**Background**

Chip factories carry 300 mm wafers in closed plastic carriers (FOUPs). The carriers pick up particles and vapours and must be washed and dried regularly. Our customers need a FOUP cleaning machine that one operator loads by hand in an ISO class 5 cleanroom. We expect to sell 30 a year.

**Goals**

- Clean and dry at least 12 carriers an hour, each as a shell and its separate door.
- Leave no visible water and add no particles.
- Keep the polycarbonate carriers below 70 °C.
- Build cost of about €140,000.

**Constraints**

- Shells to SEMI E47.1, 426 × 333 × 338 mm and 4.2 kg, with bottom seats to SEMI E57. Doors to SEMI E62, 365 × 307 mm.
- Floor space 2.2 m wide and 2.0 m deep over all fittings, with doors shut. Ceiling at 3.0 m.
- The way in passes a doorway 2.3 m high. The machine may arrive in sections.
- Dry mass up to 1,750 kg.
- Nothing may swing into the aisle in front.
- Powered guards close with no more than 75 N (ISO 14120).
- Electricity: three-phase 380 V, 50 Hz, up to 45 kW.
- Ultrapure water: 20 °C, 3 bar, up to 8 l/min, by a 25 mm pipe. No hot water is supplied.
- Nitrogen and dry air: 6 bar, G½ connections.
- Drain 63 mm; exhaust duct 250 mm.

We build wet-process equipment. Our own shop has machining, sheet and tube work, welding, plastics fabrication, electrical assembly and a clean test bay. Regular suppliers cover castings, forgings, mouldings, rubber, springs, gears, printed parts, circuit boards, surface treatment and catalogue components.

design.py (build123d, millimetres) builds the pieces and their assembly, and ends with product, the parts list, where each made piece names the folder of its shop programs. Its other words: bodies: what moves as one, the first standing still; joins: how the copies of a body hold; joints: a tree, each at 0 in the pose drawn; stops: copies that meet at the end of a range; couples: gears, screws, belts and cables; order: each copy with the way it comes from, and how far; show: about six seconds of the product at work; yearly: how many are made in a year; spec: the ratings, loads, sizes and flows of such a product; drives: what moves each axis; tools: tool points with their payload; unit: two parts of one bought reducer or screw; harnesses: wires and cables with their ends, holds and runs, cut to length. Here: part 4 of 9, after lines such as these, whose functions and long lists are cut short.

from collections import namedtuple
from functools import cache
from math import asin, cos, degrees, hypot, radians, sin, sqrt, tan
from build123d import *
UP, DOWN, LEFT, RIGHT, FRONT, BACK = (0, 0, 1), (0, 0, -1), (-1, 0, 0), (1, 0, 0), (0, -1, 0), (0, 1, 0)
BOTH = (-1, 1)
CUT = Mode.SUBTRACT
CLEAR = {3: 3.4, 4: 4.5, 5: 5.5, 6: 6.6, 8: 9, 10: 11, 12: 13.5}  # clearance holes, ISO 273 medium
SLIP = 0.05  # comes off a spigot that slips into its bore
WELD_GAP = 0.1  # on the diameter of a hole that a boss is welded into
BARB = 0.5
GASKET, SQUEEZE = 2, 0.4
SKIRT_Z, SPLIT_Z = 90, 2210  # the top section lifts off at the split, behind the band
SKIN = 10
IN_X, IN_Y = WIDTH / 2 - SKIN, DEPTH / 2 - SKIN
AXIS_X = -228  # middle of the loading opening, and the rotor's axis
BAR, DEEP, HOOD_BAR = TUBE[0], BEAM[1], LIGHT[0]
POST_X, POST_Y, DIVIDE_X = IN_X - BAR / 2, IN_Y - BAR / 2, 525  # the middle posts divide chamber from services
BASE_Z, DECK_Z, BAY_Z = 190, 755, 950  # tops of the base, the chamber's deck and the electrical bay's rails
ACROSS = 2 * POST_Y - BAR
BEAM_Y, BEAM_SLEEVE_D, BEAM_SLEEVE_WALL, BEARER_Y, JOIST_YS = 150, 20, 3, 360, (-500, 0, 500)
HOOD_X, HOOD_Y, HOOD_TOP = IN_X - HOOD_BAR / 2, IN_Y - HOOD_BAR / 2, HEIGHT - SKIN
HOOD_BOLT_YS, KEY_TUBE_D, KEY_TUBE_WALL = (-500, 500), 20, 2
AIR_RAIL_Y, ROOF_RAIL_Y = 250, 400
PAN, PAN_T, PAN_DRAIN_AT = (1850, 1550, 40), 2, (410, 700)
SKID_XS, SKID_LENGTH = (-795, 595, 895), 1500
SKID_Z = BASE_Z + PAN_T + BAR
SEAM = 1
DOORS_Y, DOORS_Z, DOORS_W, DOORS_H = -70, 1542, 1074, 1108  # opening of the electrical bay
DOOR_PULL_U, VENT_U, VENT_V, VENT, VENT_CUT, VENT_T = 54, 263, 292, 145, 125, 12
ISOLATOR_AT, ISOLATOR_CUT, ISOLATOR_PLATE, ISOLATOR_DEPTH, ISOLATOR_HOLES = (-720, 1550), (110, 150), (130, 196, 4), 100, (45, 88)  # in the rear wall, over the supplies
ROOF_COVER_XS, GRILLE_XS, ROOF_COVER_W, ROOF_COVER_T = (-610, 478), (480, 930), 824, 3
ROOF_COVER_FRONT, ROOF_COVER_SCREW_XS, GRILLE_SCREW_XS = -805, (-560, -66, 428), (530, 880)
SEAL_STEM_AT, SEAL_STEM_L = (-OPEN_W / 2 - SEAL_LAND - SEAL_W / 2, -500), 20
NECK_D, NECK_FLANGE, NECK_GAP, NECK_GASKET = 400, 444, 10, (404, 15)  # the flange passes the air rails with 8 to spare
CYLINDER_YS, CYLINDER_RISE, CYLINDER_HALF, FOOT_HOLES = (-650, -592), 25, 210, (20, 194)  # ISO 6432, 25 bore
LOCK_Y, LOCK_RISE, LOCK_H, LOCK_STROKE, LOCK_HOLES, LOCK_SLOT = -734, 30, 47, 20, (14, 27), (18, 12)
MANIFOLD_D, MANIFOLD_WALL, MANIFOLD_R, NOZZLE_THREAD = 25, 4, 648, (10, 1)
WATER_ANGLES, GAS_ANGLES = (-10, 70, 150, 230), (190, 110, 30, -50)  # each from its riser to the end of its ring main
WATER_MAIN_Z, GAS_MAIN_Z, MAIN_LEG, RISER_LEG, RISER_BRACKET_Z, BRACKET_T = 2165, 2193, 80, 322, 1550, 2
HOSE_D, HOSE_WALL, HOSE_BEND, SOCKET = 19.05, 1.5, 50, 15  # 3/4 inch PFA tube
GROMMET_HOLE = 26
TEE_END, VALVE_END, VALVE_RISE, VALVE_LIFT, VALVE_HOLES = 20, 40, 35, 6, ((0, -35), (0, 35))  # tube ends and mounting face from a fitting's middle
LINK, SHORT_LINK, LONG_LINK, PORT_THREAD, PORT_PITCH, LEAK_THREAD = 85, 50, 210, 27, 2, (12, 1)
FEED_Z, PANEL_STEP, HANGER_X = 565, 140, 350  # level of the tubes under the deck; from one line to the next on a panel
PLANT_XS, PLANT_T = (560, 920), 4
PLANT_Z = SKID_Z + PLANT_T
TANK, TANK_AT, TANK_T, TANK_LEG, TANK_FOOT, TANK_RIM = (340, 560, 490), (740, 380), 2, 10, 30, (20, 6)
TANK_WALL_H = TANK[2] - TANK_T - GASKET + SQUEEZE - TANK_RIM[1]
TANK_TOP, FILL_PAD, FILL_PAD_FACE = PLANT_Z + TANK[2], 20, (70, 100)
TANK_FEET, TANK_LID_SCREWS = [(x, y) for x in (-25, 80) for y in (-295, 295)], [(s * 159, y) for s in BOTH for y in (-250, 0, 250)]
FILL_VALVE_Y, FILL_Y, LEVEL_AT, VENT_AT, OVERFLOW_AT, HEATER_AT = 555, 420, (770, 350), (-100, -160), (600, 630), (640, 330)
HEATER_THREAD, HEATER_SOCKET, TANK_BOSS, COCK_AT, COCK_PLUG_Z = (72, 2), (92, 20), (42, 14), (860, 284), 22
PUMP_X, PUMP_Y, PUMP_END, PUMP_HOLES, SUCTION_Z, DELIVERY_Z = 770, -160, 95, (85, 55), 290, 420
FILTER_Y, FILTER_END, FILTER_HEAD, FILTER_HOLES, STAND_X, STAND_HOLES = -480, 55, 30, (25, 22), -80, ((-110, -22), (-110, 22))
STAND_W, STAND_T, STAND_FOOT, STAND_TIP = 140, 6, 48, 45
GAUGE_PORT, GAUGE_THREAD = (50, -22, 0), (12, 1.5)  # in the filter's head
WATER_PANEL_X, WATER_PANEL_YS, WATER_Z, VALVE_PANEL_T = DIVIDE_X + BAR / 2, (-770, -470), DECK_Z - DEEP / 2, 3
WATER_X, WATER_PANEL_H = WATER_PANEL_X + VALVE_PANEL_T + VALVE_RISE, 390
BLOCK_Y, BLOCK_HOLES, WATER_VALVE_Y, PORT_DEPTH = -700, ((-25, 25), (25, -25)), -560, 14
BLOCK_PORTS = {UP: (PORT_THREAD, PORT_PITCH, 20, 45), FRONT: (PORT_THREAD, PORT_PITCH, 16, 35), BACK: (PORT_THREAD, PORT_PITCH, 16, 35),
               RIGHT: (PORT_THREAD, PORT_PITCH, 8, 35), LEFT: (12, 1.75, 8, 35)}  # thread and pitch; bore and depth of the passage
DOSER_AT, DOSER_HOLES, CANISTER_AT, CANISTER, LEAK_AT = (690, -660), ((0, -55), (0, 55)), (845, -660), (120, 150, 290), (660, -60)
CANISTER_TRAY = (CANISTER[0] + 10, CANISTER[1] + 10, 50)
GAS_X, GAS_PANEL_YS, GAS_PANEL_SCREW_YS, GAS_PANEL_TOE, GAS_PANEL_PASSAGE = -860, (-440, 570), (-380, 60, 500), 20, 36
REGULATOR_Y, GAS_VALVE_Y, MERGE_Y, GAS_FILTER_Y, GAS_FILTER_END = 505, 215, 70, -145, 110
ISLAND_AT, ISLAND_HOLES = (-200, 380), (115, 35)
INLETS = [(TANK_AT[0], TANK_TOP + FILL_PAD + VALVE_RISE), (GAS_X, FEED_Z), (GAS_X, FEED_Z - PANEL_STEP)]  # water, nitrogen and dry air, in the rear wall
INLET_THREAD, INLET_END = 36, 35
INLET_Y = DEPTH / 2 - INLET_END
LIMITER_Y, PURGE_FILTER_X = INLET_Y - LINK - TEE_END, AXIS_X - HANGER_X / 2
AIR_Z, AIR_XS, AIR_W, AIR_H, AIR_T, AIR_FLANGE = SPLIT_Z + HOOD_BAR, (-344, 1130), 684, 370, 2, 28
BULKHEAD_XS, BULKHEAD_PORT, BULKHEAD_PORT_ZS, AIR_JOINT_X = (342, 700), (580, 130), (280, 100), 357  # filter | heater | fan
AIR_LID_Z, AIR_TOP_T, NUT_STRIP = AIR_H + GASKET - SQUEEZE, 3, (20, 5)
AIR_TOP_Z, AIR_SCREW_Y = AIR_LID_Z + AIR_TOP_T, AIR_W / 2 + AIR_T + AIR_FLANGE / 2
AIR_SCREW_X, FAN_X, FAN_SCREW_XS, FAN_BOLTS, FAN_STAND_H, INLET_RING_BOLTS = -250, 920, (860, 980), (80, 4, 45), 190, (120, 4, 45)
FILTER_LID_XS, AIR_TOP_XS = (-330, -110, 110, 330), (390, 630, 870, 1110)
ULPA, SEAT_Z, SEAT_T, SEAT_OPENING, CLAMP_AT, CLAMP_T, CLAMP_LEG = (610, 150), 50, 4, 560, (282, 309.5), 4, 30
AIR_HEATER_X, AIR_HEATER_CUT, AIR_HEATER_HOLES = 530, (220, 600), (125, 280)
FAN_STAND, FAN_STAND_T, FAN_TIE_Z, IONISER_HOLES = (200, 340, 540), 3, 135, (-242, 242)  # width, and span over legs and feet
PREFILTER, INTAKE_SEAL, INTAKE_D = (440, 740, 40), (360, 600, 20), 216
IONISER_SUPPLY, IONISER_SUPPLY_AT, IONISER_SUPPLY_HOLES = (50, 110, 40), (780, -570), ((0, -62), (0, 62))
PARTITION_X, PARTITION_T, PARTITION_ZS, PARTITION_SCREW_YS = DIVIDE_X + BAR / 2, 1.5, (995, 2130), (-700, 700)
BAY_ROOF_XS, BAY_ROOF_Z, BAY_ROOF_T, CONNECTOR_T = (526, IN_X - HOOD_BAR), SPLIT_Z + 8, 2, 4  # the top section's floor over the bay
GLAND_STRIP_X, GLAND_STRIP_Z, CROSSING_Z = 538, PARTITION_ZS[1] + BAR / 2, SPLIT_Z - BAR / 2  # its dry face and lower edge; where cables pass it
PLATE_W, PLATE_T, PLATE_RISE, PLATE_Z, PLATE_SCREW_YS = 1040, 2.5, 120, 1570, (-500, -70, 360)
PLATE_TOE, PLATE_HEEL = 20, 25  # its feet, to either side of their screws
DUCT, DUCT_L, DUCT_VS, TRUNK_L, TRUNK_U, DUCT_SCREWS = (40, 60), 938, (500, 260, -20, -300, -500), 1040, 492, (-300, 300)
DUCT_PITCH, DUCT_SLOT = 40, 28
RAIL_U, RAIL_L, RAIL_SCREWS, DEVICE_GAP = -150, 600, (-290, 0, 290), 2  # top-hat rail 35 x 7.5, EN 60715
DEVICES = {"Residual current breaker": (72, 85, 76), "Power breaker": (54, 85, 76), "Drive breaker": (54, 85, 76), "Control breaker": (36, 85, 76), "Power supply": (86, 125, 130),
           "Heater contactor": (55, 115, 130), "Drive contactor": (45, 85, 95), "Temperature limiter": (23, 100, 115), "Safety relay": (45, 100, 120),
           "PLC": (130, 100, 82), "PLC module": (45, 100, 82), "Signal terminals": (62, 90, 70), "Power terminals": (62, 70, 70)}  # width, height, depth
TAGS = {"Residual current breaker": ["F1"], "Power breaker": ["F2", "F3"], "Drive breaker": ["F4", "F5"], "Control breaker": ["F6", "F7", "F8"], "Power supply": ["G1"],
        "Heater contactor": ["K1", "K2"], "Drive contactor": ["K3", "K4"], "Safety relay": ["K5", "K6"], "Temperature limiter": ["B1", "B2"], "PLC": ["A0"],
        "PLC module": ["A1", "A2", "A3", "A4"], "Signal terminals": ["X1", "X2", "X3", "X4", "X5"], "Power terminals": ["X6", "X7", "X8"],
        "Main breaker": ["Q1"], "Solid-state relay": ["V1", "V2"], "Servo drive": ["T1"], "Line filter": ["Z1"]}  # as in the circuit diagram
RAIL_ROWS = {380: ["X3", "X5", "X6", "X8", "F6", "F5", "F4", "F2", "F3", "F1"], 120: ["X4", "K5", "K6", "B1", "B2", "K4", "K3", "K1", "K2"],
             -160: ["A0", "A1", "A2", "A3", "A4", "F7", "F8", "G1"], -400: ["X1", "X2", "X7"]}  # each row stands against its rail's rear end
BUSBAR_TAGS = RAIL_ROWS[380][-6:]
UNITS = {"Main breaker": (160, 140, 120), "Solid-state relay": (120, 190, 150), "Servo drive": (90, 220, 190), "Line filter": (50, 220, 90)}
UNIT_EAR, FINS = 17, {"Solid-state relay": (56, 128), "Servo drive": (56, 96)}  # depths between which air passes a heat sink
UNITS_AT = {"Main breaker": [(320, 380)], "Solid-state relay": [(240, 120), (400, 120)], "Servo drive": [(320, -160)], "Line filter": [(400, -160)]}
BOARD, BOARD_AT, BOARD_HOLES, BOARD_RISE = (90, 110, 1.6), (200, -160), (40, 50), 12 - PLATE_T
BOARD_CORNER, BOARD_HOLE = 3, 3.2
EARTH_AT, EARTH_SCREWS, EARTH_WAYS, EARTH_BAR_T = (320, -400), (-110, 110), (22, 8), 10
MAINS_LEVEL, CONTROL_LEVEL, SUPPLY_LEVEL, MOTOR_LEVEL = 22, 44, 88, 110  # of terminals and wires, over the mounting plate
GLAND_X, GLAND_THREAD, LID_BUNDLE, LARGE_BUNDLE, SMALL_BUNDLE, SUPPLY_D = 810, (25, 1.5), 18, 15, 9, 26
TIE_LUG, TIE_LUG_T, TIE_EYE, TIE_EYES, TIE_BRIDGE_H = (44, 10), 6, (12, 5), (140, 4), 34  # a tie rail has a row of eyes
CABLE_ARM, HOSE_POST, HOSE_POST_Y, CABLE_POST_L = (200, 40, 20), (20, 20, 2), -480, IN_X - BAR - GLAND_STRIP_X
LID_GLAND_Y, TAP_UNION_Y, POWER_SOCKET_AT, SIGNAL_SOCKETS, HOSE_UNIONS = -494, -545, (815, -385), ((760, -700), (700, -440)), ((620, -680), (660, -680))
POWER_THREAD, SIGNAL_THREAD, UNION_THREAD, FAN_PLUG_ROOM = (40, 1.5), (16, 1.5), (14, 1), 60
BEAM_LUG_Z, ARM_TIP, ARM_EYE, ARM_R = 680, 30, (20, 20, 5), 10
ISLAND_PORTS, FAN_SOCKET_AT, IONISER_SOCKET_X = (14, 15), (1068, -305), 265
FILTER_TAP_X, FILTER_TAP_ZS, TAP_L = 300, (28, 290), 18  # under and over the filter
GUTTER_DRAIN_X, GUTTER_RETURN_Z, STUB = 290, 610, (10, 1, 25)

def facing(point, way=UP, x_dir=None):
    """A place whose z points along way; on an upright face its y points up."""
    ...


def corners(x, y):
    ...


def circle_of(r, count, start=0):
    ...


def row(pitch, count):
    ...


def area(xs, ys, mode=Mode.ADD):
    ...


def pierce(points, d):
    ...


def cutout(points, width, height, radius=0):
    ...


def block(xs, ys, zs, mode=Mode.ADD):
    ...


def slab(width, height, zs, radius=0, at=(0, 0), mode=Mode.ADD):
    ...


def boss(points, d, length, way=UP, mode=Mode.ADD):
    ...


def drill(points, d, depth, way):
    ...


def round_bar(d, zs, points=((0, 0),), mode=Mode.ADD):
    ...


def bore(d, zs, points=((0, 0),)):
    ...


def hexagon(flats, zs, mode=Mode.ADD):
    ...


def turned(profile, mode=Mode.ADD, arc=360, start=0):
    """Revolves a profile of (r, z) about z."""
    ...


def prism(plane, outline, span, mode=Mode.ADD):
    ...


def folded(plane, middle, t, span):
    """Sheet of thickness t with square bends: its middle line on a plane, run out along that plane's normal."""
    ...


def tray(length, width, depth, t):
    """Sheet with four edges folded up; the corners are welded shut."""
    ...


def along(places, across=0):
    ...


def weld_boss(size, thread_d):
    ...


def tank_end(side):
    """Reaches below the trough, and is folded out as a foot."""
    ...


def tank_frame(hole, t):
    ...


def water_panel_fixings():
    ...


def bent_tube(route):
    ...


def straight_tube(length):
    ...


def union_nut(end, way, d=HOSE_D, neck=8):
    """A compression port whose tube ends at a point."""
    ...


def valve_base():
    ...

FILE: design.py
@cache
def make_inlet(mouth):
    # bulkhead union
    with BuildPart() as p:
        hexagon(46, (0, 8))
        round_bar(INLET_THREAD, (-24, 25))
        union_nut((0, 0, -INLET_END), DOWN, neck=12)
        bore(16, (-INLET_END, 25))
        bore(mouth, (7, 25))
    return p.part


@cache
def make_valve_body():
    # flow along x, up through the seat; pilot air lifts the stem against a spring
    with BuildPart() as p:
        valve_base()
        round_bar(58, (35, 88))
        sockets("Valve body")
        drill([(-VALVE_END, 0, 0)], 15, VALVE_END, RIGHT)
        bore(16, (-9, 14))
        bore(46, (14, 28))
        block((13, 22), (-9, 9), (-9, 14), CUT)
        drill([(VALVE_END, 0, 0)], 16, VALVE_END - 20, LEFT)
        bore(8, (28, 88))
        bore(50, (48, 58 + VALVE_LIFT))
    return p.part


@cache
def make_valve_stem():
    with BuildPart() as p:
        round_bar(22, (14, 20))
        round_bar(8 - SLIP, (20, 89))
        round_bar(50 - SLIP, (49, 58))
    return p.part


@cache
def make_regulator():
    with BuildPart() as p:
        valve_base()
        turned([(0, 35), (25, 35), (16, 62), (21, 62), (21, 92), (0, 92)])
        boss([(33, 0, 44)], 40, 16, RIGHT)
        sockets("Regulator")
        drill([(-VALVE_END, 0, 0)], 14, 2 * VALVE_END, RIGHT)
    return p.part


@cache
def make_gas_filter():
    with BuildPart() as p:
        round_bar(60, (8 - GAS_FILTER_END, GAS_FILTER_END - 8))
        for way in (UP, DOWN):
            union_nut(Vector(way) * GAS_FILTER_END, way)
        bore(16, (-GAS_FILTER_END, GAS_FILTER_END))
    return p.part


@cache
def make_flow_limiter():
    # lets no more into the tank than the heater warms and the overflow passes
    with BuildPart() as p:
        round_bar(28, (8 - TEE_END, TEE_END - 8))
        for way in (UP, DOWN):
            union_nut(Vector(way) * TEE_END, way)
            drill([Vector(way) * 2], 16, TEE_END, way)
        bore(3, (-2, 2))
    return p.part


@cache
def make_valve_island():
    with BuildPart() as p:
        slab(250, 90, (0, 22))
        bore(CLEAR[5], (0, 22), corners(*ISLAND_HOLES))
        with Locations(*[(u, 10, 45) for u in row(17, 12)]):
            Box(16, 66, 46)
        boss([(row(17, 12)[k], 43, 34) for k in (2, 7, 9, 11)], 15, 22, BACK)  # regulators for the pump, the shutting of each leaf and the door seal
        sockets("Valve island")
    return p.part


@cache
def make_tube_clip(reach):
    # about the tube, which runs along x
    with BuildPart() as p:
        block((-8, 8), (-12, 12), (-7, 18))
        round_bar(8, (18, reach))
        drill([(-8, 0, 0)], HOSE_D, 16, RIGHT)
        slab(16, HOSE_D - 2 * BARB, (-7, 0), mode=CUT)
    return p.part


@cache
def make_grommet(t):
    with BuildPart() as p:
        r = GROMMET_HOLE / 2
        turned([(HOSE_D / 2, -t - 3), (r, -t - 3), (r + 2, -t), (r, -t), (r, 0), (r + 3, 0), (r + 3, 3), (HOSE_D / 2, 3)])
    return p.part


def main_span():
    """The corners of one span of a ring main, about the rotor's axis."""
    half = (WATER_ANGLES[1] - WATER_ANGLES[0]) / 2
    return [(Rot(0, 0, s * half) * Pos(MANIFOLD_R, -s * leg)).position for s, leg in ((-1, TEE_END), (-1, MAIN_LEG), (1, MAIN_LEG), (1, TEE_END))]


@cache
def make_main_tube():
    with BuildPart() as p:
        points = main_span()
        with BuildLine() as path:
            FilletPolyline(*points, radius=HOSE_BEND)
        with BuildSketch(Plane(origin=points[0], z_dir=points[1] - points[0])):
            Circle(HOSE_D / 2)
            Circle(HOSE_D / 2 - HOSE_WALL, mode=CUT)
        sweep(path=path.wire())
    return p.part


@cache
def make_short_tube():
    with BuildPart() as p:
        straight_tube(SHORT_LINK)
    return p.part


@cache
def make_link_tube():
    with BuildPart() as p:
        straight_tube(LINK)
    return p.part


@cache
def make_long_tube():
    with BuildPart() as p:
        straight_tube(LONG_LINK)
    return p.part


@cache
def make_inlet_tube():
    with BuildPart() as p:
        straight_tube(INLET_Y - REGULATOR_Y - VALVE_END)
    return p.part


@cache
def make_suction_tube():
    with BuildPart() as p:
        straight_tube(TANK_AT[1] - TANK[1] / 2 - SOCKET - PUMP_Y - PUMP_END)
    return p.part


@cache
def make_purge_feed_tube():
    # to the filter that cleans the purge gas before it enters the water lines
    with BuildPart() as p:
        straight_tube(PURGE_FILTER_X - GAS_FILTER_END - GAS_X - TEE_END)
    return p.part


@cache
def make_fill_tube():
    with BuildPart() as p:
        bent_tube("fill")
    return p.part


@cache
def make_delivery_tube():
    with BuildPart() as p:
        bent_tube("delivery")
    return p.part


@cache
def make_filtered_tube():
    with BuildPart() as p:
        bent_tube("filtered")
    return p.part


@cache
def make_valve_tube():
    with BuildPart() as p:
        bent_tube("valve")
    return p.part


@cache
def make_water_riser():
    with BuildPart() as p:
        bent_tube("water riser")
    return p.part


@cache
def make_inner_water_tube():
    with BuildPart() as p:
        bent_tube("inner water")
    return p.part


@cache
def make_purge_tube():
    with BuildPart() as p:
        bent_tube("purge")
    return p.part


@cache
def make_dry_air_tube():
    with BuildPart() as p:
        bent_tube("dry air")
    return p.part


@cache
def make_gas_riser():
    with BuildPart() as p:
        bent_tube("gas riser")
    return p.part


@cache
def make_inner_gas_tube():
    with BuildPart() as p:
        bent_tube("inner gas")
    return p.part


@cache
def make_plant_plate():
    # the water plant stands on it, over the leak pan
    with BuildPart() as p:
        middle = sum(PLANT_XS) / 2
        def about(at, points):
            return [(at[0] + x - middle, at[1] + y) for x, y in points]
        with BuildSketch():
            Rectangle(PLANT_XS[1] - PLANT_XS[0], SKID_LENGTH)
            pierce(about(TANK_AT, TANK_FEET) + about((PUMP_X, PUMP_Y), corners(*PUMP_HOLES)), 8)
            pierce(about((PUMP_X, FILTER_Y), STAND_HOLES) + about(DOSER_AT, DOSER_HOLES), 6)
            pierce(about(LEAK_AT, [(0, 0)]), LEAK_THREAD[0])
        extrude(amount=PLANT_T)
    return p.part


@cache
def make_tank_trough():
    # the bottom and one side; of steel, which a heater that runs dry cannot set on fire
    with BuildPart() as p:
        x, bottom, y = (TANK[0] - TANK_T) / 2, TANK_LEG + TANK_T / 2, TANK[1] / 2 - TANK_T
        folded(Plane.XZ, [(-x, TANK_WALL_H), (-x, bottom), (TANK[0] / 2, bottom)], TANK_T, (-y, y))
        drill([(0, OVERFLOW_AT[0] - TANK_AT[1], OVERFLOW_AT[1] - PLANT_Z)], TANK_BOSS[0] + WELD_GAP, TANK[0], LEFT)
    return p.part


@cache
def make_tank_side():
    with BuildPart() as p:
        block((TANK[0] / 2 - TANK_T, TANK[0] / 2), (TANK_T - TANK[1] / 2, TANK[1] / 2 - TANK_T), (TANK_LEG + TANK_T, TANK_WALL_H))
    return p.part


@cache
def make_tank_back():
    with BuildPart() as p:
        tank_end(1)
    return p.part


@cache
def make_tank_front():
    with BuildPart() as p:
        tank_end(-1)
        for (x, z), (d, length) in (((PUMP_X, SUCTION_Z), TANK_BOSS), (COCK_AT, TANK_BOSS), (LEVEL_AT, TANK_BOSS), (HEATER_AT, HEATER_SOCKET)):
            drill([(x - TANK_AT[0], 0, z - PLANT_Z)], d + WELD_GAP, TANK[1], FRONT)
    return p.part


@cache
def make_tank_rim():
    with BuildPart() as p:
        tank_frame(5, TANK_RIM[1])
    return p.part


@cache
def make_tank_gasket():
    with BuildPart() as p:
        tank_frame(CLEAR[5], GASKET)
    return p.part


@cache
def make_heater_socket():
    with BuildPart() as p:
        weld_boss(HEATER_SOCKET, HEATER_THREAD[0])
    return p.part


@cache
def make_tank_boss():
    # flush with the outside of the tank, or under the leak pan
    with BuildPart() as p:
        weld_boss(TANK_BOSS, PORT_THREAD)
    return p.part


@cache
def make_tank_lid():
    with BuildPart() as p:
        with BuildSketch():
            Rectangle(*TANK[:2])
            pierce(TANK_LID_SCREWS, CLEAR[5])
            pierce([(0, FILL_Y - TANK_AT[1])], GROMMET_HOLE)
            pierce([VENT_AT], TANK_BOSS[0] + WELD_GAP)
        extrude(amount=TANK_T)
    return p.part


@cache
def make_fill_valve_pad():
    with BuildPart() as p:
        slab(*FILL_PAD_FACE, (-FILL_PAD, 0))
        bore(6, (-FILL_PAD, 0), VALVE_HOLES)
    return p.part


@cache
def make_water_heater():
    with BuildPart() as p:
        round_bar(HEATER_THREAD[0], (-HEATER_SOCKET[1], 0))
        hexagon(85, (0, 14))
        round_bar(80, (14, 90))
        sockets("Water heater")
        round_bar(10, (-500, -HEATER_SOCKET[1]), circle_of(27, 12))
    return p.part


@cache
def make_level_sensor():
    # unscrews from the tank's front; it switches with the water 35 (low), 240 (full) and 262 (overfull) above it
    with BuildPart() as p:
        round_bar(6, (-40, 0))
        round_bar(PORT_THREAD, (-TANK_BOSS[1], 0))
        hexagon(32, (0, 8))
        round_bar(24, (8, 45))
    return p.part


@cache
def make_tank_breather():
    with BuildPart() as p:
        round_bar(PORT_THREAD, (-TANK_BOSS[1], 0))
        round_bar(60, (0, 50))
        bore(16, (-TANK_BOSS[1], 44))
    return p.part


@cache
def make_drain_cock():
    # a hose goes on its tail
    with BuildPart() as p:
        round_bar(PORT_THREAD, (-TANK_BOSS[1], 0))
        hexagon(32, (0, 2 * COCK_PLUG_Z))
        round_bar(14, (2 * COCK_PLUG_Z, 70))
        bore(10, (-TANK_BOSS[1], 70))
        drill([(0, -12, COCK_PLUG_Z)], 20, 30, BACK)
    return p.part


@cache
def make_drain_cock_plug():
    with BuildPart() as p:
        round_bar(20 - SLIP, (-12, 22))
        slab(40, 12, (22, 32), 4)
        drill([(-10, 0, 0)], 10, 20, RIGHT)
    return p.part


@cache
def make_water_pump():
    with BuildPart() as p:
        low, high = SUCTION_Z - PLANT_Z, DELIVERY_Z - PLANT_Z
        slab(195, 140, (0, 10), 10)
        bore(CLEAR[8], (0, 10), corners(*PUMP_HOLES))
        slab(70, 2 * PUMP_END - 16, (10, high + 26), 8)
        boss([(-75, 0, (low + high) / 2)], 160, 150, RIGHT)
        union_nut((0, PUMP_END, low), BACK)
        union_nut((0, -PUMP_END, high), FRONT)
        sockets("Water pump")
        drill([(0, 0, low)], 16, PUMP_END, BACK)
        drill([(0, 0, high)], 16, PUMP_END, FRONT)
        bore(24, (low - 10, high + 10))
    return p.part


@cache
def make_filter_stand():
    with BuildPart() as p:
        t, top = STAND_T, WATER_Z + FILTER_HEAD - PLANT_Z
        folded(Plane.XZ, [(STAND_X - STAND_FOOT, t / 2), (STAND_X, t / 2), (STAND_X, top + t / 2), (STAND_TIP, top + t / 2)], t, (-STAND_W / 2, STAND_W / 2))
        bore(CLEAR[6], (0, t), STAND_HOLES)
        bore(CLEAR[6], (top, top + t), corners(*FILTER_HOLES))
    return p.part


@cache
def make_water_filter():
    with BuildPart() as p:
        slab(100, 2 * FILTER_END - 16, (-FILTER_HEAD, FILTER_HEAD), 20)
        turned([(0, -320), (35, -320), (46, -305), (48, -60), (56, -60), (56, -FILTER_HEAD), (0, -FILTER_HEAD)])
        for way in (FRONT, BACK):
            union_nut(Vector(way) * FILTER_END, way)
            drill([Vector(way) * FILTER_END], 16, FILTER_END - 22, -Vector(way))
        bore(18, (-40, 10), [(0, -22), (0, 22)])
        bore(78, (-300, -40))
        bore(6, (FILTER_HEAD - 12, FILTER_HEAD), corners(*FILTER_HOLES))
        drill([GAUGE_PORT], GAUGE_THREAD[0], 12, LEFT)
        drill([GAUGE_PORT], 4, GAUGE_PORT[0], LEFT)
    return p.part


@cache
def make_water_gauge():
    # shows the pressure behind the filter
    with BuildPart() as p:
        round_bar(GAUGE_THREAD[0], (-10, 0))
        hexagon(14, (0, 12))
        round_bar(50, (12, 38))
        bore(46, (36, 38))
    return p.part


@cache
def make_water_panel():
    with BuildPart() as p:
        with BuildSketch():
            area([y - BLOCK_Y for y in WATER_PANEL_YS], (-WATER_PANEL_H / 2, WATER_PANEL_H / 2))
            pierce([(y - BLOCK_Y, v) for y, v in water_panel_fixings()], CLEAR[6])
            pierce([(WATER_VALVE_Y - BLOCK_Y, s * PANEL_STEP + v) for s in BOTH for u, v in VALVE_HOLES], 6)
        extrude(amount=VALVE_PANEL_T)
    return p.part


@cache
def make_water_block():
    # water enters at z, purge gas at x and detergent at -x; it leaves at y and -y
    with BuildPart() as p:
        Box(2 * VALVE_RISE, 2 * VALVE_RISE, 2 * VALVE_RISE)
        for way, (d, pitch, passage, depth) in BLOCK_PORTS.items():
            for size in ((d, PORT_DEPTH), (d - pitch, PORT_DEPTH + 2 * pitch), (passage, depth)):
                drill([Vector(way) * VALVE_RISE], *size, -Vector(way))
        bore(CLEAR[6], (-VALVE_RISE, VALVE_RISE), BLOCK_HOLES)
    return p.part


@cache
def make_injection_valve():
    with BuildPart() as p:
        round_bar(12, (-10, 28))
        hexagon(17, (0, 16))
        sockets("Injection valve")
        bore(4, (-10, 24))
        drill([(0, 0, 22)], 3, 20, RIGHT)
    return p.part


@cache
def make_dosing_pump():
    with BuildPart() as p:
        slab(80, 130, (0, 6), 6)
        bore(CLEAR[6], (0, 6), DOSER_HOLES)
        slab(80, 90, (6, 130), 8)
        boss([(40, 0, 70)], 56, 30, RIGHT)
        sockets("Dosing pump")
    return p.part


@cache
def make_canister():
    with BuildPart() as p:
        slab(*CANISTER[:2], (0, CANISTER[2]), 18)
        round_bar(45, (CANISTER[2], CANISTER[2] + 25))
        sockets("Canister")
    return p.part


@cache
def make_canister_tray():
    with BuildPart() as p:
        tray(*CANISTER_TRAY, PAN_T)
    return p.part


@cache
def make_leak_sensor():
    with BuildPart() as p:
        round_bar(12, (-BAR - PLANT_T + 1, 0))
        hexagon(17, (0, 5))
        round_bar(12, (5, 25))
    return p.part


@cache
def make_gas_panel():
    with BuildPart() as p:
        t, web, height = VALVE_PANEL_T, GAS_X + VALVE_RISE - SKID_XS[0], DECK_Z - DEEP - SKID_Z
        folded(Plane.XZ, [(GAS_PANEL_TOE, t / 2), (web + t / 2, t / 2), (web + t / 2, height - t / 2), (GAS_PANEL_TOE, height - t / 2)], t, (-GAS_PANEL_YS[1], -GAS_PANEL_YS[0]))
        bore(CLEAR[6], (0, t), [(0, y) for y in GAS_PANEL_SCREW_YS])
        bore(CLEAR[6], (height - t, height), [(0, s * BEAM_Y) for s in BOTH])
        drill([(web, y, z + v - SKID_Z) for y in (REGULATOR_Y, GAS_VALVE_Y) for x, z in INLETS[1:] for u, v in VALVE_HOLES], 6, t, RIGHT)
        drill([(web, s * BEARER_Y, FEED_Z - SKID_Z) for s in BOTH], GAS_PANEL_PASSAGE, t, RIGHT)
        drill([(web, ISLAND_AT[0] + u, ISLAND_AT[1] + v - SKID_Z) for u, v in corners(*ISLAND_HOLES)], 5, t, RIGHT)
    return p.part


# ---- Drying air unit, measured from the rotor's axis

def air(x=0, z=0):
    return Pos(AXIS_X + x, 0, AIR_Z + z)


def air_lid_screws(xs, end):
    return [(x, s * AIR_SCREW_Y) for x in xs for s in BOTH] + [(AIR_XS[end] + (end - 0.5) * AIR_FLANGE, s * AIR_W / 6) for s in BOTH]


def air_outline(xs):
    area(xs, (-AIR_W / 2 - AIR_T - AIR_FLANGE, AIR_W / 2 + AIR_T + AIR_FLANGE))


def cross_wall(port_z=None):
    """Stands across the air box, with a flange toward x for the lid."""
    folded(Plane.XZ, [(AIR_T / 2, AIR_T), (AIR_T / 2, AIR_H - AIR_T / 2), (AIR_T + AIR_FLANGE, AIR_H - AIR_T / 2)], AIR_T, (-AIR_W / 2, AIR_W / 2))
    for s in BOTH:
        prism(Plane.YZ, [(s * AIR_W / 2, AIR_T), (s * (AIR_W / 2 - AIR_T), AIR_T), (s * AIR_W / 2, 2 * AIR_T)], (0, AIR_T), CUT)
    if port_z:
        width, height = BULKHEAD_PORT
        block((0, AIR_T), (-width / 2, width / 2), (port_z - height / 2, port_z + height / 2), CUT)

@cache
def make_air_box():
    with BuildPart() as p:
        side, top = (AIR_W + AIR_T) / 2, AIR_H - AIR_T / 2
        edge = side + AIR_T / 2 + AIR_FLANGE
        folded(Plane.YZ, [(-edge, top), (-side, top), (-side, AIR_T / 2), (side, AIR_T / 2), (side, top), (edge, top)], AIR_T, AIR_XS)
        bore(NECK_D, (0, AIR_T))
        bore(CLEAR[6], (0, AIR_T), [(x, s * AIR_RAIL_Y) for x in (AIR_SCREW_X, *FAN_SCREW_XS) for s in BOTH])
        bore(4, (0, AIR_T), along(IONISER_HOLES))
        bore(13, (0, AIR_T), [(IONISER_SOCKET_X, 0)])
        bore(GLAND_THREAD[0] + 0.5, (0, AIR_T), [FAN_SOCKET_AT])
        drill([(FILTER_TAP_X, -AIR_W / 2, z) for z in FILTER_TAP_ZS], 5, AIR_T, FRONT)
        bore(CLEAR[5], (AIR_H - AIR_T, AIR_H), air_lid_screws(FILTER_LID_XS + AIR_TOP_XS, 0))
    return p.part


@cache
def make_air_box_end():
    with BuildPart() as p:
        cross_wall()
        bore(CLEAR[5], (AIR_H - AIR_T, AIR_H), [(AIR_T + AIR_FLANGE / 2, s * AIR_W / 6) for s in BOTH])
    return p.part


def nut_strip(holes):
    """Welded under a flange, it gives the lids' screws their thread."""
    width, t = NUT_STRIP
    block((holes[0] - width / 2, holes[-1] + width / 2), (-width / 2, width / 2), (-t / 2, t / 2))
    bore(5, (-t / 2, t / 2), along(holes))


@cache
def make_long_tapped_strip():
    with BuildPart() as p:
        nut_strip(FILTER_LID_XS + AIR_TOP_XS)
    return p.part


@cache
def make_short_tapped_strip():
    with BuildPart() as p:
        nut_strip(row(AIR_W / 3, 2))
    return p.part


@cache
def make_filter_bulkhead():
    # hot air passes over the filter's frame
    with BuildPart() as p:
        cross_wall(BULKHEAD_PORT_ZS[0])
    return p.part


@cache
def make_fan_bulkhead():
    # air enters the heater low down
    with BuildPart() as p:
        cross_wall(BULKHEAD_PORT_ZS[1])
    return p.part


@cache
def make_filter_seat():
    with BuildPart() as p:
        with BuildSketch():
            Rectangle(AIR_W, AIR_W)
            cutout([(0, 0)], SEAT_OPENING, SEAT_OPENING, 5)
            pierce(corners(*CLAMP_AT), 8)
        extrude(amount=SEAT_T)
    return p.part


@cache
def make_ulpa_filter():
    # frame with its gasket, and the pleats
    with BuildPart() as p:
        with BuildSketch():
            Rectangle(ULPA[0], ULPA[0])
            cutout(along(row(28, 20)), 22, ULPA[0] - 56)
        extrude(amount=ULPA[1])
        chamfer(p.faces().sort_by(Axis.Z)[-1].outer_wire().edges(), 6)
    return p.part


@cache
def make_filter_clamp():
    # an angle over the filter's edge
    with BuildPart() as p:
        edge, end = ULPA[0] / 2 - CLAMP_AT[0] + 0.5 + CLAMP_T / 2, CLAMP_AT[1] + CLAMP_LEG / 2
        folded(Plane.XZ, [(-CLAMP_LEG / 2, CLAMP_T / 2), (edge, CLAMP_T / 2), (edge, -CLAMP_LEG)], CLAMP_T, (-end, end))
        bore(CLEAR[8], (0, CLAMP_T), [(0, s * CLAMP_AT[1]) for s in BOTH])
    return p.part


@cache
def make_air_box_gasket():
    with BuildPart() as p:
        with BuildSketch():
            air_outline((AIR_XS[0] - AIR_FLANGE, AIR_XS[1] + AIR_FLANGE))
            for xs in zip([AIR_XS[0] + AIR_T, *(x + AIR_T + AIR_FLANGE for x in BULKHEAD_XS)], [*BULKHEAD_XS, AIR_XS[1] - AIR_T]):
                area(xs, (-AIR_W / 2, AIR_W / 2), CUT)
            pierce(air_lid_screws(FILTER_LID_XS, 0) + air_lid_screws(AIR_TOP_XS, 1), CLEAR[5])
        extrude(amount=GASKET)
    return p.part


@cache
def make_filter_lid():
    with BuildPart() as p:
        with BuildSketch():
            air_outline((AIR_XS[0] - AIR_FLANGE, AIR_JOINT_X))
            pierce(air_lid_screws(FILTER_LID_XS, 0), CLEAR[5])
        extrude(amount=AIR_T)
    return p.part


@cache
def make_air_box_top():
    with BuildPart() as p:
        with BuildSketch():
            air_outline((AIR_JOINT_X + SEAM, AIR_XS[1] + AIR_FLANGE))
            pierce(air_lid_screws(AIR_TOP_XS, 1), CLEAR[5])
            cutout([(AIR_HEATER_X, 0)], *AIR_HEATER_CUT, 5)
            pierce([(AIR_HEATER_X + x, y) for x, y in corners(*AIR_HEATER_HOLES)] + [(FAN_X + x, y) for x, y in circle_of(*INLET_RING_BOLTS)], 5)
            pierce([(FAN_X, 0)], INTAKE_D)
        extrude(amount=AIR_TOP_T)
    return p.part


@cache
def make_air_heater():
    # finned elements hang from a flange with its terminal box
    with BuildPart() as p:
        slab(AIR_HEATER_CUT[0] + 56, AIR_HEATER_CUT[1] + 40, (0, 3), 5)
        slab(AIR_HEATER_CUT[0] - 10, AIR_HEATER_CUT[1] - 10, (3, 52), 5)
        bore(CLEAR[5], (0, 3), corners(*AIR_HEATER_HOLES))
        sockets("Air heater")
        round_bar(28, (-320, 0), [(x, y + (16 if x else -16)) for x in row(70, 3) for y in row(64, 8)])
    return p.part


@cache
def make_fan_stand():
    # a tie through the eye in its leg keeps the motor's lead from the impeller
    with BuildPart() as p:
        t, (half, leg, foot), (eye, bridge) = FAN_STAND_T, (size / 2 for size in FAN_STAND), TIE_EYE
        folded(Plane.YZ, [(-foot, t / 2), (-leg, t / 2), (-leg, FAN_STAND_H - t / 2), (leg, FAN_STAND_H - t / 2), (leg, t / 2), (foot, t / 2)], t, (-half, half))
        bore(CLEAR[6], (0, t), [(x - FAN_X, s * AIR_RAIL_Y) for x in FAN_SCREW_XS for s in BOTH])
        bore(CLEAR[6], (FAN_STAND_H - t, FAN_STAND_H), circle_of(*FAN_BOLTS))
        drill([(half - bridge - eye / 2, 0, FAN_TIE_Z)], eye, foot, FRONT)
    return p.part


@cache
def make_fan_stator():
    with BuildPart() as p:
        round_bar(190, (0, 30))
        round_bar(90, (30, 90))
        bore(6, (0, 14), circle_of(*FAN_BOLTS))
    return p.part


@cache
def make_fan_impeller():
    # seven backward blades on the motor's outer rotor
    with BuildPart() as p:
        turned([(45.05, 31), (56, 31), (56, 58), (140, 58), (140, 61), (56, 61), (56, 98), (0, 98), (0, 90.05), (45.05, 90.05)])
        with Locations((0, 0, 100)):
            with PolarLocations(112, 7):
                Box(70, 3, 80, rotation=(0, 0, -55))
        turned([(97, 138), (140, 138), (140, 141), (100, 146), (100, 158), (97, 158)])
    return p.part


@cache
def make_inlet_ring():
    with BuildPart() as p:
        turned([(93, -26), (94.5, -26), (97, -10), (107, 0), (132, 0), (132, 1.5), (106, 1.5), (95.5, -9.5)])
        bore(CLEAR[5], (0, 1.5), circle_of(*INLET_RING_BOLTS))
    return p.part


@cache
def make_ioniser():
    # bare electrodes in PTFE, with no electronics in the hot air; the fan idles through the wash and keeps vapour from it and from the filter
    with BuildPart() as p:
        slab(460, 30, (0, 36))
        slab(510, 30, (0, 3))
        bore(CLEAR[4], (0, 3), along(IONISER_HOLES))
        round_bar(8, (-10, 0), along(row(50, 8)))
        slab(24, 30, (0, 20), at=(IONISER_SOCKET_X, 0))
        sockets("Ioniser")
    return p.part


@cache
def make_ioniser_supply():
    # stands on the connector plate, outside the duct
    with BuildPart() as p:
        width, length, height = IONISER_SUPPLY
        slab(width, length, (0, height), 4)
        slab(width, length + 26, (0, 3), 4)
        bore(CLEAR[4], (0, 3), IONISER_SUPPLY_HOLES)
        sockets("Ioniser supply")
    return p.part


@cache
def make_prefilter_tray():
    # hangs between the roof rails, under the grille's screws; lifted out, it frees the air box's top and the fan
    with BuildPart() as p:
        side, top, edge = PREFILTER[1] / 2 + 2 * AIR_T, HOOD_BAR + AIR_T / 2, ROOF_COVER_W / 2
        folded(Plane.YZ, [(-edge, top), (-side, top), (-side, -AIR_T / 2), (side, -AIR_T / 2), (side, top), (edge, top)], AIR_T, (-PREFILTER[0] / 2, PREFILTER[0] / 2))
        slab(*INTAKE_SEAL[:2], (-AIR_T, 0), 5, mode=CUT)
        bore(CLEAR[5], (HOOD_BAR, HOOD_BAR + AIR_T), [(x - sum(GRILLE_XS) / 2, s * ROOF_RAIL_Y) for x in GRILLE_SCREW_XS for s in BOTH])
    return p.part


@cache
def make_prefilter():
    with BuildPart() as p:
        with BuildSketch():
            Rectangle(*PREFILTER[:2])
            cutout(along(row(30, 12)), 24, PREFILTER[1] - 60)
        extrude(amount=PREFILTER[2])
    return p.part


@cache
def make_intake_seal():
    # the prefilter tray squeezes it by a third
    with BuildPart() as p:
        width, length, cord = INTAKE_SEAL
        height = 1.5 * (HOOD_TOP - HOOD_BAR - AIR_Z - AIR_TOP_Z - AIR_T)
        slab(width + 2 * cord, length + 2 * cord, (0, height))
        slab(width, length, (0, height), mode=CUT)
    return p.part


# ---- Electrical bay

def plate(u=0, v=0, z=0):
    return facing((PARTITION_X + PARTITION_T + PLATE_RISE, DOORS_Y, PLATE_Z), RIGHT) * Pos(u, v, z)


def rails():
    return [plate(RAIL_U, v) for v in RAIL_ROWS]


def ducts(z=0):
    return [plate(0, v, z) for v in DUCT_VS]


def trunks(z=0):
    return [plate(s * TRUNK_U, 0, z) * Rot(0, 0, 90) for s in BOTH]


def kind_of(tag):
    return next(name for name, tags in TAGS.items() if tag in tags)


def size_of(tag):
    return {**DEVICES, **UNITS}[kind_of(tag)]


def middle_of(tag):
    """Where a device stands on the mounting plate."""
    for v, tags in RAIL_ROWS.items():
        if tag in tags:
            return RAIL_U + RAIL_L / 2 - sum(size_of(other)[0] + DEVICE_GAP for other in tags[tags.index(tag):]) + size_of(tag)[0] / 2, v
    return UNITS_AT[kind_of(tag)][TAGS[kind_of(tag)].index(tag)]


def on_rails(name):
    return [plate(*middle_of(tag)) for tag in TAGS[name]]


def poles(name):
    return row(18, DEVICES[name][0] // 18)


def busbar_middle():
    return (middle_of(BUSBAR_TAGS[0])[0] + middle_of(BUSBAR_TAGS[-1])[0]) / 2 + 9


def unit_holes(name):
    return [(0, s * (UNITS[name][1] / 2 - 8)) for s in BOTH]


def unit_screws():
    return [(u + a, v + b) for name, spots in UNITS_AT.items() for u, v in spots for a, b in unit_holes(name)]


@cache
def make_partition():
    # back and floor of the bay
    with BuildPart() as p:
        t = PARTITION_T
        folded(Plane.XZ, [(t / 2, SPLIT_Z - BAR - BAY_Z - 5), (t / 2, t / 2), (IN_X - PARTITION_X - 2, t / 2)], t, (2 - ACROSS / 2, ACROSS / 2 - 2))
        drill([(0, y, z - BAY_Z) for y in PARTITION_SCREW_YS + PLATE_SCREW_YS for z in PARTITION_ZS], CLEAR[6], t, RIGHT)
        bore(CLEAR[8], (0, t), [(HOOD_X - PARTITION_X, y) for y in HOOD_BOLT_YS])
        bore(GLAND_THREAD[0] + 0.5, (0, t), [(at.position.X - PARTITION_X, at.position.Y) for at in glands()])
    return p.part


@cache
def make_gland_strip():
    # carries the partition up to the bay's roof, so that a leak in a ring main cannot spray the switchgear
    with BuildPart() as p:
        top = BAY_ROOF_Z - SEAM - CROSSING_Z
        with BuildSketch():
            area((-ACROSS / 2, ACROSS / 2), (GLAND_STRIP_Z - CROSSING_Z, top))
            cutout(along((-AIR_RAIL_Y, AIR_RAIL_Y), top), HOOD_BAR + 4 * SEAM, 2 * (BAY_ROOF_Z - SPLIT_Z))
            pierce([(LID_GLAND_Y, 0)], GLAND_THREAD[0])
            pierce([(TAP_UNION_Y, 0)], UNION_THREAD[0])
        extrude(amount=-CONNECTOR_T)
    return p.part


@cache
def make_connector_plate():
    # all that leads into the top section is unplugged here, from the electrical bay
    with BuildPart() as p:
        with BuildSketch():
            area(BAY_ROOF_XS, (HOOD_BAR - IN_Y, -AIR_RAIL_Y - HOOD_BAR / 2))
            pierce([POWER_SOCKET_AT], POWER_THREAD[0])
            pierce(SIGNAL_SOCKETS, SIGNAL_THREAD[0])
            pierce(HOSE_UNIONS, UNION_THREAD[0])
            pierce([(IONISER_SUPPLY_AT[0] + x, IONISER_SUPPLY_AT[1] + y) for x, y in IONISER_SUPPLY_HOLES], 4)
            pierce([(AXIS_X + FAN_SOCKET_AT[0], FAN_SOCKET_AT[1])], FAN_PLUG_ROOM)
        extrude(amount=CONNECTOR_T)
    return p.part


@cache
def make_middle_bay_roof():
    with BuildPart() as p:
        block(BAY_ROOF_XS, (HOOD_BAR / 2 - AIR_RAIL_Y, AIR_RAIL_Y - HOOD_BAR / 2), (0, BAY_ROOF_T))
    return p.part


@cache
def make_rear_bay_roof():
    with BuildPart() as p:
        block(BAY_ROOF_XS, (AIR_RAIL_Y + HOOD_BAR / 2, IN_Y - HOOD_BAR), (0, BAY_ROOF_T))
    return p.part


@cache
def make_mounting_plate():
    with BuildPart() as p:
        t, foot = PLATE_T, PLATE_T / 2 - PLATE_RISE
        low, high = (z - PLATE_Z for z in PARTITION_ZS)
        folded(Plane.YZ, [(low - PLATE_TOE, foot), (low + PLATE_HEEL, foot), (low + PLATE_HEEL, -t / 2),
                          (high - PLATE_HEEL, -t / 2), (high - PLATE_HEEL, foot), (high + PLATE_TOE, foot)], t, (-PLATE_W / 2, PLATE_W / 2))
        bore(CLEAR[6], (-PLATE_RISE, t - PLATE_RISE), [(y - DOORS_Y, v) for y in PLATE_SCREW_YS for v in (low, high)])
        bore(4, (-t, 0), [(RAIL_U + u, v) for v in RAIL_ROWS for u in RAIL_SCREWS] + [(u, v) for v in DUCT_VS for u in DUCT_SCREWS] + [(s * TRUNK_U, v) for s in BOTH for v in DUCT_SCREWS])
        bore(5, (-t, 0), unit_screws() + [(EARTH_AT[0] + u, EARTH_AT[1]) for u in EARTH_SCREWS])
        bore(4.2, (-t, 0), [(BOARD_AT[0] + u, BOARD_AT[1] + v) for u, v in corners(*BOARD_HOLES)])
    return p.part


@cache
def make_top_hat_rail():
    with BuildPart() as p:
        half = [(13.5, 0), (13.5, 6.5), (17.5, 6.5), (17.5, 7.5), (12.5, 7.5), (12.5, 1)]
        prism(Plane.YZ, half + [(-y, z) for y, z in half[::-1]], (-RAIL_L / 2, RAIL_L / 2))
        bore(CLEAR[4], (0, 1), along(RAIL_SCREWS))
    return p.part


@cache
def make_duct(length):
    with BuildPart() as p:
        width, height = DUCT
        slab(length, width, (0, height))
        slab(length, width - 3, (2, height), mode=CUT)
        with Locations(*[(u, 0, height / 2 + 12) for u in row(DUCT_PITCH, length // DUCT_PITCH)]):
            Box(DUCT_SLOT, width, height, mode=CUT)
        with Locations(*[(0, s * width / 2, height - 4) for s in BOTH]):
            Box(length, 2 * BARB, 2, mode=CUT)
        bore(CLEAR[4], (0, 2), along(DUCT_SCREWS))
    return p.part


@cache
def make_duct_lid(length):
    with BuildPart() as p:
        side = DUCT[0] / 2
        half = [(side, 0), (side, -3), (side - BARB, -3), (side, -5), (side + 1.2, -5), (side + 1.2, 1.5)]
        prism(Plane.YZ, half + [(-y, z) for y, z in half[::-1]], (-length / 2, length / 2))
    return p.part


@cache
def make_rail_device(name):
    with BuildPart() as p:
        width, height, depth = DEVICES[name]
        slab(width, height, (2.5, depth - 16))
        slab(width, height - 40, (depth - 16, depth))
        slab(width, 35 - 2 * BARB, (2.5, 7.5), mode=CUT)
        slab(width, 35, (6.5, 7.5), mode=CUT)
        bore(6, (depth - 22, depth - 16), [(u, s * (height / 2 - 10)) for u in poles(name) for s in BOTH])
        for s in BOTH:
            drill([(u, s * height / 2, MAINS_LEVEL) for u in poles(name)], 5, 10, (0, -s, 0))
    return p.part


@cache
def make_busbar():
    # each pin is pushed into the spring jaw of a breaker's upper terminal
    with BuildPart() as p:
        slab(middle_of(BUSBAR_TAGS[-1])[0] - middle_of(BUSBAR_TAGS[0])[0] + 50, 14, (MAINS_LEVEL - 12, MAINS_LEVEL + 12), at=(0, 7))
        for tag in BUSBAR_TAGS:
            boss([(middle_of(tag)[0] - busbar_middle() + u, 0, MAINS_LEVEL) for u in poles(kind_of(tag))], 5.04, 10, FRONT)
    return p.part


@cache
def make_panel_unit(name):
    with BuildPart() as p:
        width, height, depth = UNITS[name]
        slab(width, height, (0, 4), 4)
        slab(width, height - 2 * UNIT_EAR, (4, depth - 16))
        slab(width - 24, height - 100, (depth - 16, depth), 3)
        bore(CLEAR[5], (0, 4), unit_holes(name))
        if name in FINS:
            low, high = FINS[name]
            with Locations(*[(u, 0, (low + high) / 2) for u in row(10, width // 10 - 1)]):
                Box(7, height, high - low, mode=CUT)
    return p.part


@cache
def make_main_switch_handle():
    # a padlock goes through its eye
    with BuildPart() as p:
        round_bar(36, (0, 10))
        slab(14, 64, (10, 28), 5)
        drill([(-7, 22, 19)], 8, 14, RIGHT)
    return p.part


@cache
def make_earth_bar():
    with BuildPart() as p:
        slab(240, 20, (0, EARTH_BAR_T))
        bore(CLEAR[5], (0, EARTH_BAR_T), along(EARTH_SCREWS))
        bore(6, (0, EARTH_BAR_T), along(row(*EARTH_WAYS)))
    return p.part


@cache
def make_interface_board():
    # conditions the leak, level and temperature signals
    with BuildPart() as p:
        slab(*BOARD[:2], (0, BOARD[2]), BOARD_CORNER)
        bore(BOARD_HOLE, (0, BOARD[2]), corners(*BOARD_HOLES))
    return p.part


# ---- What holds cables and hoses

# For each socket or port of a bought unit: what fits it, its mouth, the way out, and the diameter and length of its boss.
SOCKETS = {
    "Light curtain sender": [("M12 4", (0, -588, 18), FRONT, 12, 8)],
    "Light curtain receiver": [("M12 4", (0, -588, 18), FRONT, 12, 8)],
    "Touch screen": [("pluggable 5.08 3", (90, 0, -45), DOWN), ("RJ45", (20, -40, -45), DOWN)],
    **{name: [("screw", (0, 0, -50), DOWN)] for name in ("Green button body", "Red button body", "Stop button body", "Selector body")},
    "Gauge": [("M8 4", (0, -28, -61), DOWN, 8, 6), *(("fitting", (u, 0, -67), DOWN, 6, 12) for u in (-20, 20))],
    "Lamp base": [("M12 8", (0, 0, -SKIN - 4), DOWN, 12, SKIN + 4)],
    "Guard lock": [("M12 8", (0, 0, -48), DOWN, 12, 8)],
    "Isolator": [("ferrule", (0, ISOLATOR_CUT[1] / 2 - 1, -60), BACK), ("ferrule", (0, -30, -ISOLATOR_DEPTH), DOWN)],
    "Filter fan": [("lead", (0, 0.1 - VENT_CUT / 2, -30), FRONT)],
    "Door seal": [("fitting", (*SEAL_STEM_AT, -SEAL_STEM_L), DOWN)],
    "Resistivity probe": [("M12 4", (0, 0, 60), UP)],
    "Load sensor": [("M12 4", (0, 0, 44), UP, 12, 8)],
    "Chamber lamp": [("M12 4", (0, 0, 25), UP, 12, 8)],
    "Air probe": [("M12 4", (0, 0, 35), UP, 16, 27)],
    "Motor case": [("M23 6", (100, 0, -150), RIGHT, 28, 40), ("M17 8", (85, 0, -210), RIGHT, 21, 40)],
    "Vibration sensor": [("M12 4", (0, 0, 45), UP)],
    "Door cylinder": [("M8 4", (0, 25, 30), BACK, 8, 6), *(("fitting", (0, 30, s * (CYLINDER_HALF - 12)), BACK, 12, 18) for s in BOTH)],
    "Lock cylinder": [("M8 4", (0, LOCK_H - LOCK_RISE + 6, -10), BACK, 8, 6), ("fitting", (0, LOCK_H - LOCK_RISE + 10, -44), BACK, 10, 10)],
    "Leaf sensor": [("M12 4", (0, 0, 30), UP)],
    "Valve body": [("fitting", (42, 0, 42), RIGHT, 10, 16)],
    "Regulator": [("fitting", (0, -38, 20), FRONT, 10, 12)],
    "Valve island": [("D-sub 25", (-125, 0, 12), LEFT), *(("fitting", (u, -35, 34), UP, 10, 12) for u in row(*ISLAND_PORTS))],
    "Water heater": [("M40 6", (0, 52, 55), BACK, 40, 20)],
    "Level sensor": [("M12 8", (0, 0, 45), UP)],
    "Water pump": [("fitting", (0, 0, DELIVERY_Z - PLANT_Z + 44), UP, 14, 18)],
    "Dosing pump": [("M12 4", (-25, 53, 60), BACK, 12, 8), *(("fitting", (56, s * 45, 70), (0, s, 0), 14, 45) for s in BOTH)],
    "Canister": [("fitting", (0, 0, CANISTER[2] + 37), UP, 10, 12)],
    "Injection valve": [("fitting", (20, 0, 22), RIGHT, 10, 20)],
    "Leak sensor": [("M12 4", (0, 0, 25), UP)],
    "Air heater": [("M40 6", (-AIR_HEATER_CUT[0] / 2 - 25, -180, 29), LEFT, 40, 30)],
    "Fan stator": [("lead", (95, 0, 15), RIGHT)],
    "Fan socket": [("M23 6", (0, 0, 20), UP), ("solder", (0, 0, -12), DOWN)],
    "Power socket": [("M40 6", (0, 0, -28), DOWN), ("screw", (0, 0, 40), UP)],
    "Lamp socket": [("M12 8", (0, 0, -22), DOWN), ("M12 8", (0, 0, 18), UP)],
    "Ioniser socket": [("M12 4", (0, 0, -22), DOWN), ("M12 4", (0, 0, 18), UP)],
    "Hose union": [("fitting", (0, 0, -TAP_L), DOWN), ("fitting", (0, 0, TAP_L), UP)],
    "Ioniser": [("lead", (IONISER_SOCKET_X, 0, -10), DOWN, 12, 10)],
    "Ioniser supply": [("M12 4", (0, -25, IONISER_SUPPLY[2] + 8), UP, 12, 8), ("BNC", (-IONISER_SUPPLY[0] / 2 - 10, 20, 20), LEFT, 10, 10)],
    "Pressure tap": [("fitting", (0, 0, TAP_L), UP)],
    "Hose stub": [("fitting", (0, 0, STUB[2]), UP)],
}

# Each is welded on a copy: at a point, standing out one way, along the cable's way.
TIE_LUGS = {
    "under deck": ("Right deck beam-1", (DIVIDE_X, -200, DECK_Z - DEEP), DOWN, RIGHT),
    **{name: ("Right deck beam-1", (DIVIDE_X, y, DECK_Z), UP, LEFT) for name, y in (("deck crossing", -105), ("servo crossing", 110))},
    "beam end": ("Spindle beam-1", (-760, BAR / 2 - BEAM_Y, BEAM_LUG_Z), BACK, LEFT),
    **{f"rear beam {k}": ("Spindle beam-2", (x, BEAM_Y - BAR / 2, BEAM_LUG_Z), FRONT, LEFT) for k, x in enumerate((340, 200), 1)},
    "left beam": ("Left deck beam-1", (BAR - IN_X, HOSE_POST_Y, BEAM_LUG_Z), RIGHT, UP),
    "tank": ("Tank front-1", (HEATER_AT[0] + 20, TANK_AT[1] - TANK[1] / 2, BEAM_LUG_Z), FRONT, DOWN),
    "connector plate": ("Connector plate-1", (590, -400, BAY_ROOF_Z + CONNECTOR_T), UP, BACK),
    "ioniser": ("Air rail-1", (AXIS_X + IONISER_SOCKET_X, -AIR_RAIL_Y, SPLIT_Z), DOWN, BACK),
    "roof rail": ("Roof rail-1", (-30, -ROOF_RAIL_Y, HOOD_TOP - HOOD_BAR), DOWN, Vector(-1, 1).normalized()),
    **{f"air box {k}": ("Air box-1", (x, -AIR_W / 2 - AIR_T, AIR_Z + z), FRONT, way) for k, (x, z, way) in enumerate(((POWER_SOCKET_AT[0], 150, UP), (660, 290, LEFT)), 1)},
}
TIE_RAILS = {
    **{f"front beam {k}": ("Spindle beam-1", (x, BAR / 2 - BEAM_Y, BEAM_LUG_Z), BACK, LEFT) for k, x in enumerate((150, -410), 1)},
    "plant": ("Plant plate-1", (600, -370, PLANT_Z), UP, FRONT),
    "deck": ("Right deck beam-1", (DIVIDE_X, -450, DECK_Z), UP, FRONT),
    "gas panel": ("Gas panel-1", (GAS_X + VALVE_RISE, 200, 320), LEFT, BACK),
    **{f"lintel {k}": ("Upper side rail-2", (IN_X - BAR, y, CROSSING_Z), LEFT, BACK) for k, y in enumerate((-220, 280), 1)},
    "air rail": ("Air rail-1", (270, -AIR_RAIL_Y - HOOD_BAR / 2, SPLIT_Z + HOOD_BAR / 2), FRONT, LEFT),
    "roof": ("Roof rail-1", (210, -ROOF_RAIL_Y - HOOD_BAR / 2, HOOD_TOP - HOOD_BAR / 2), FRONT, LEFT),
}
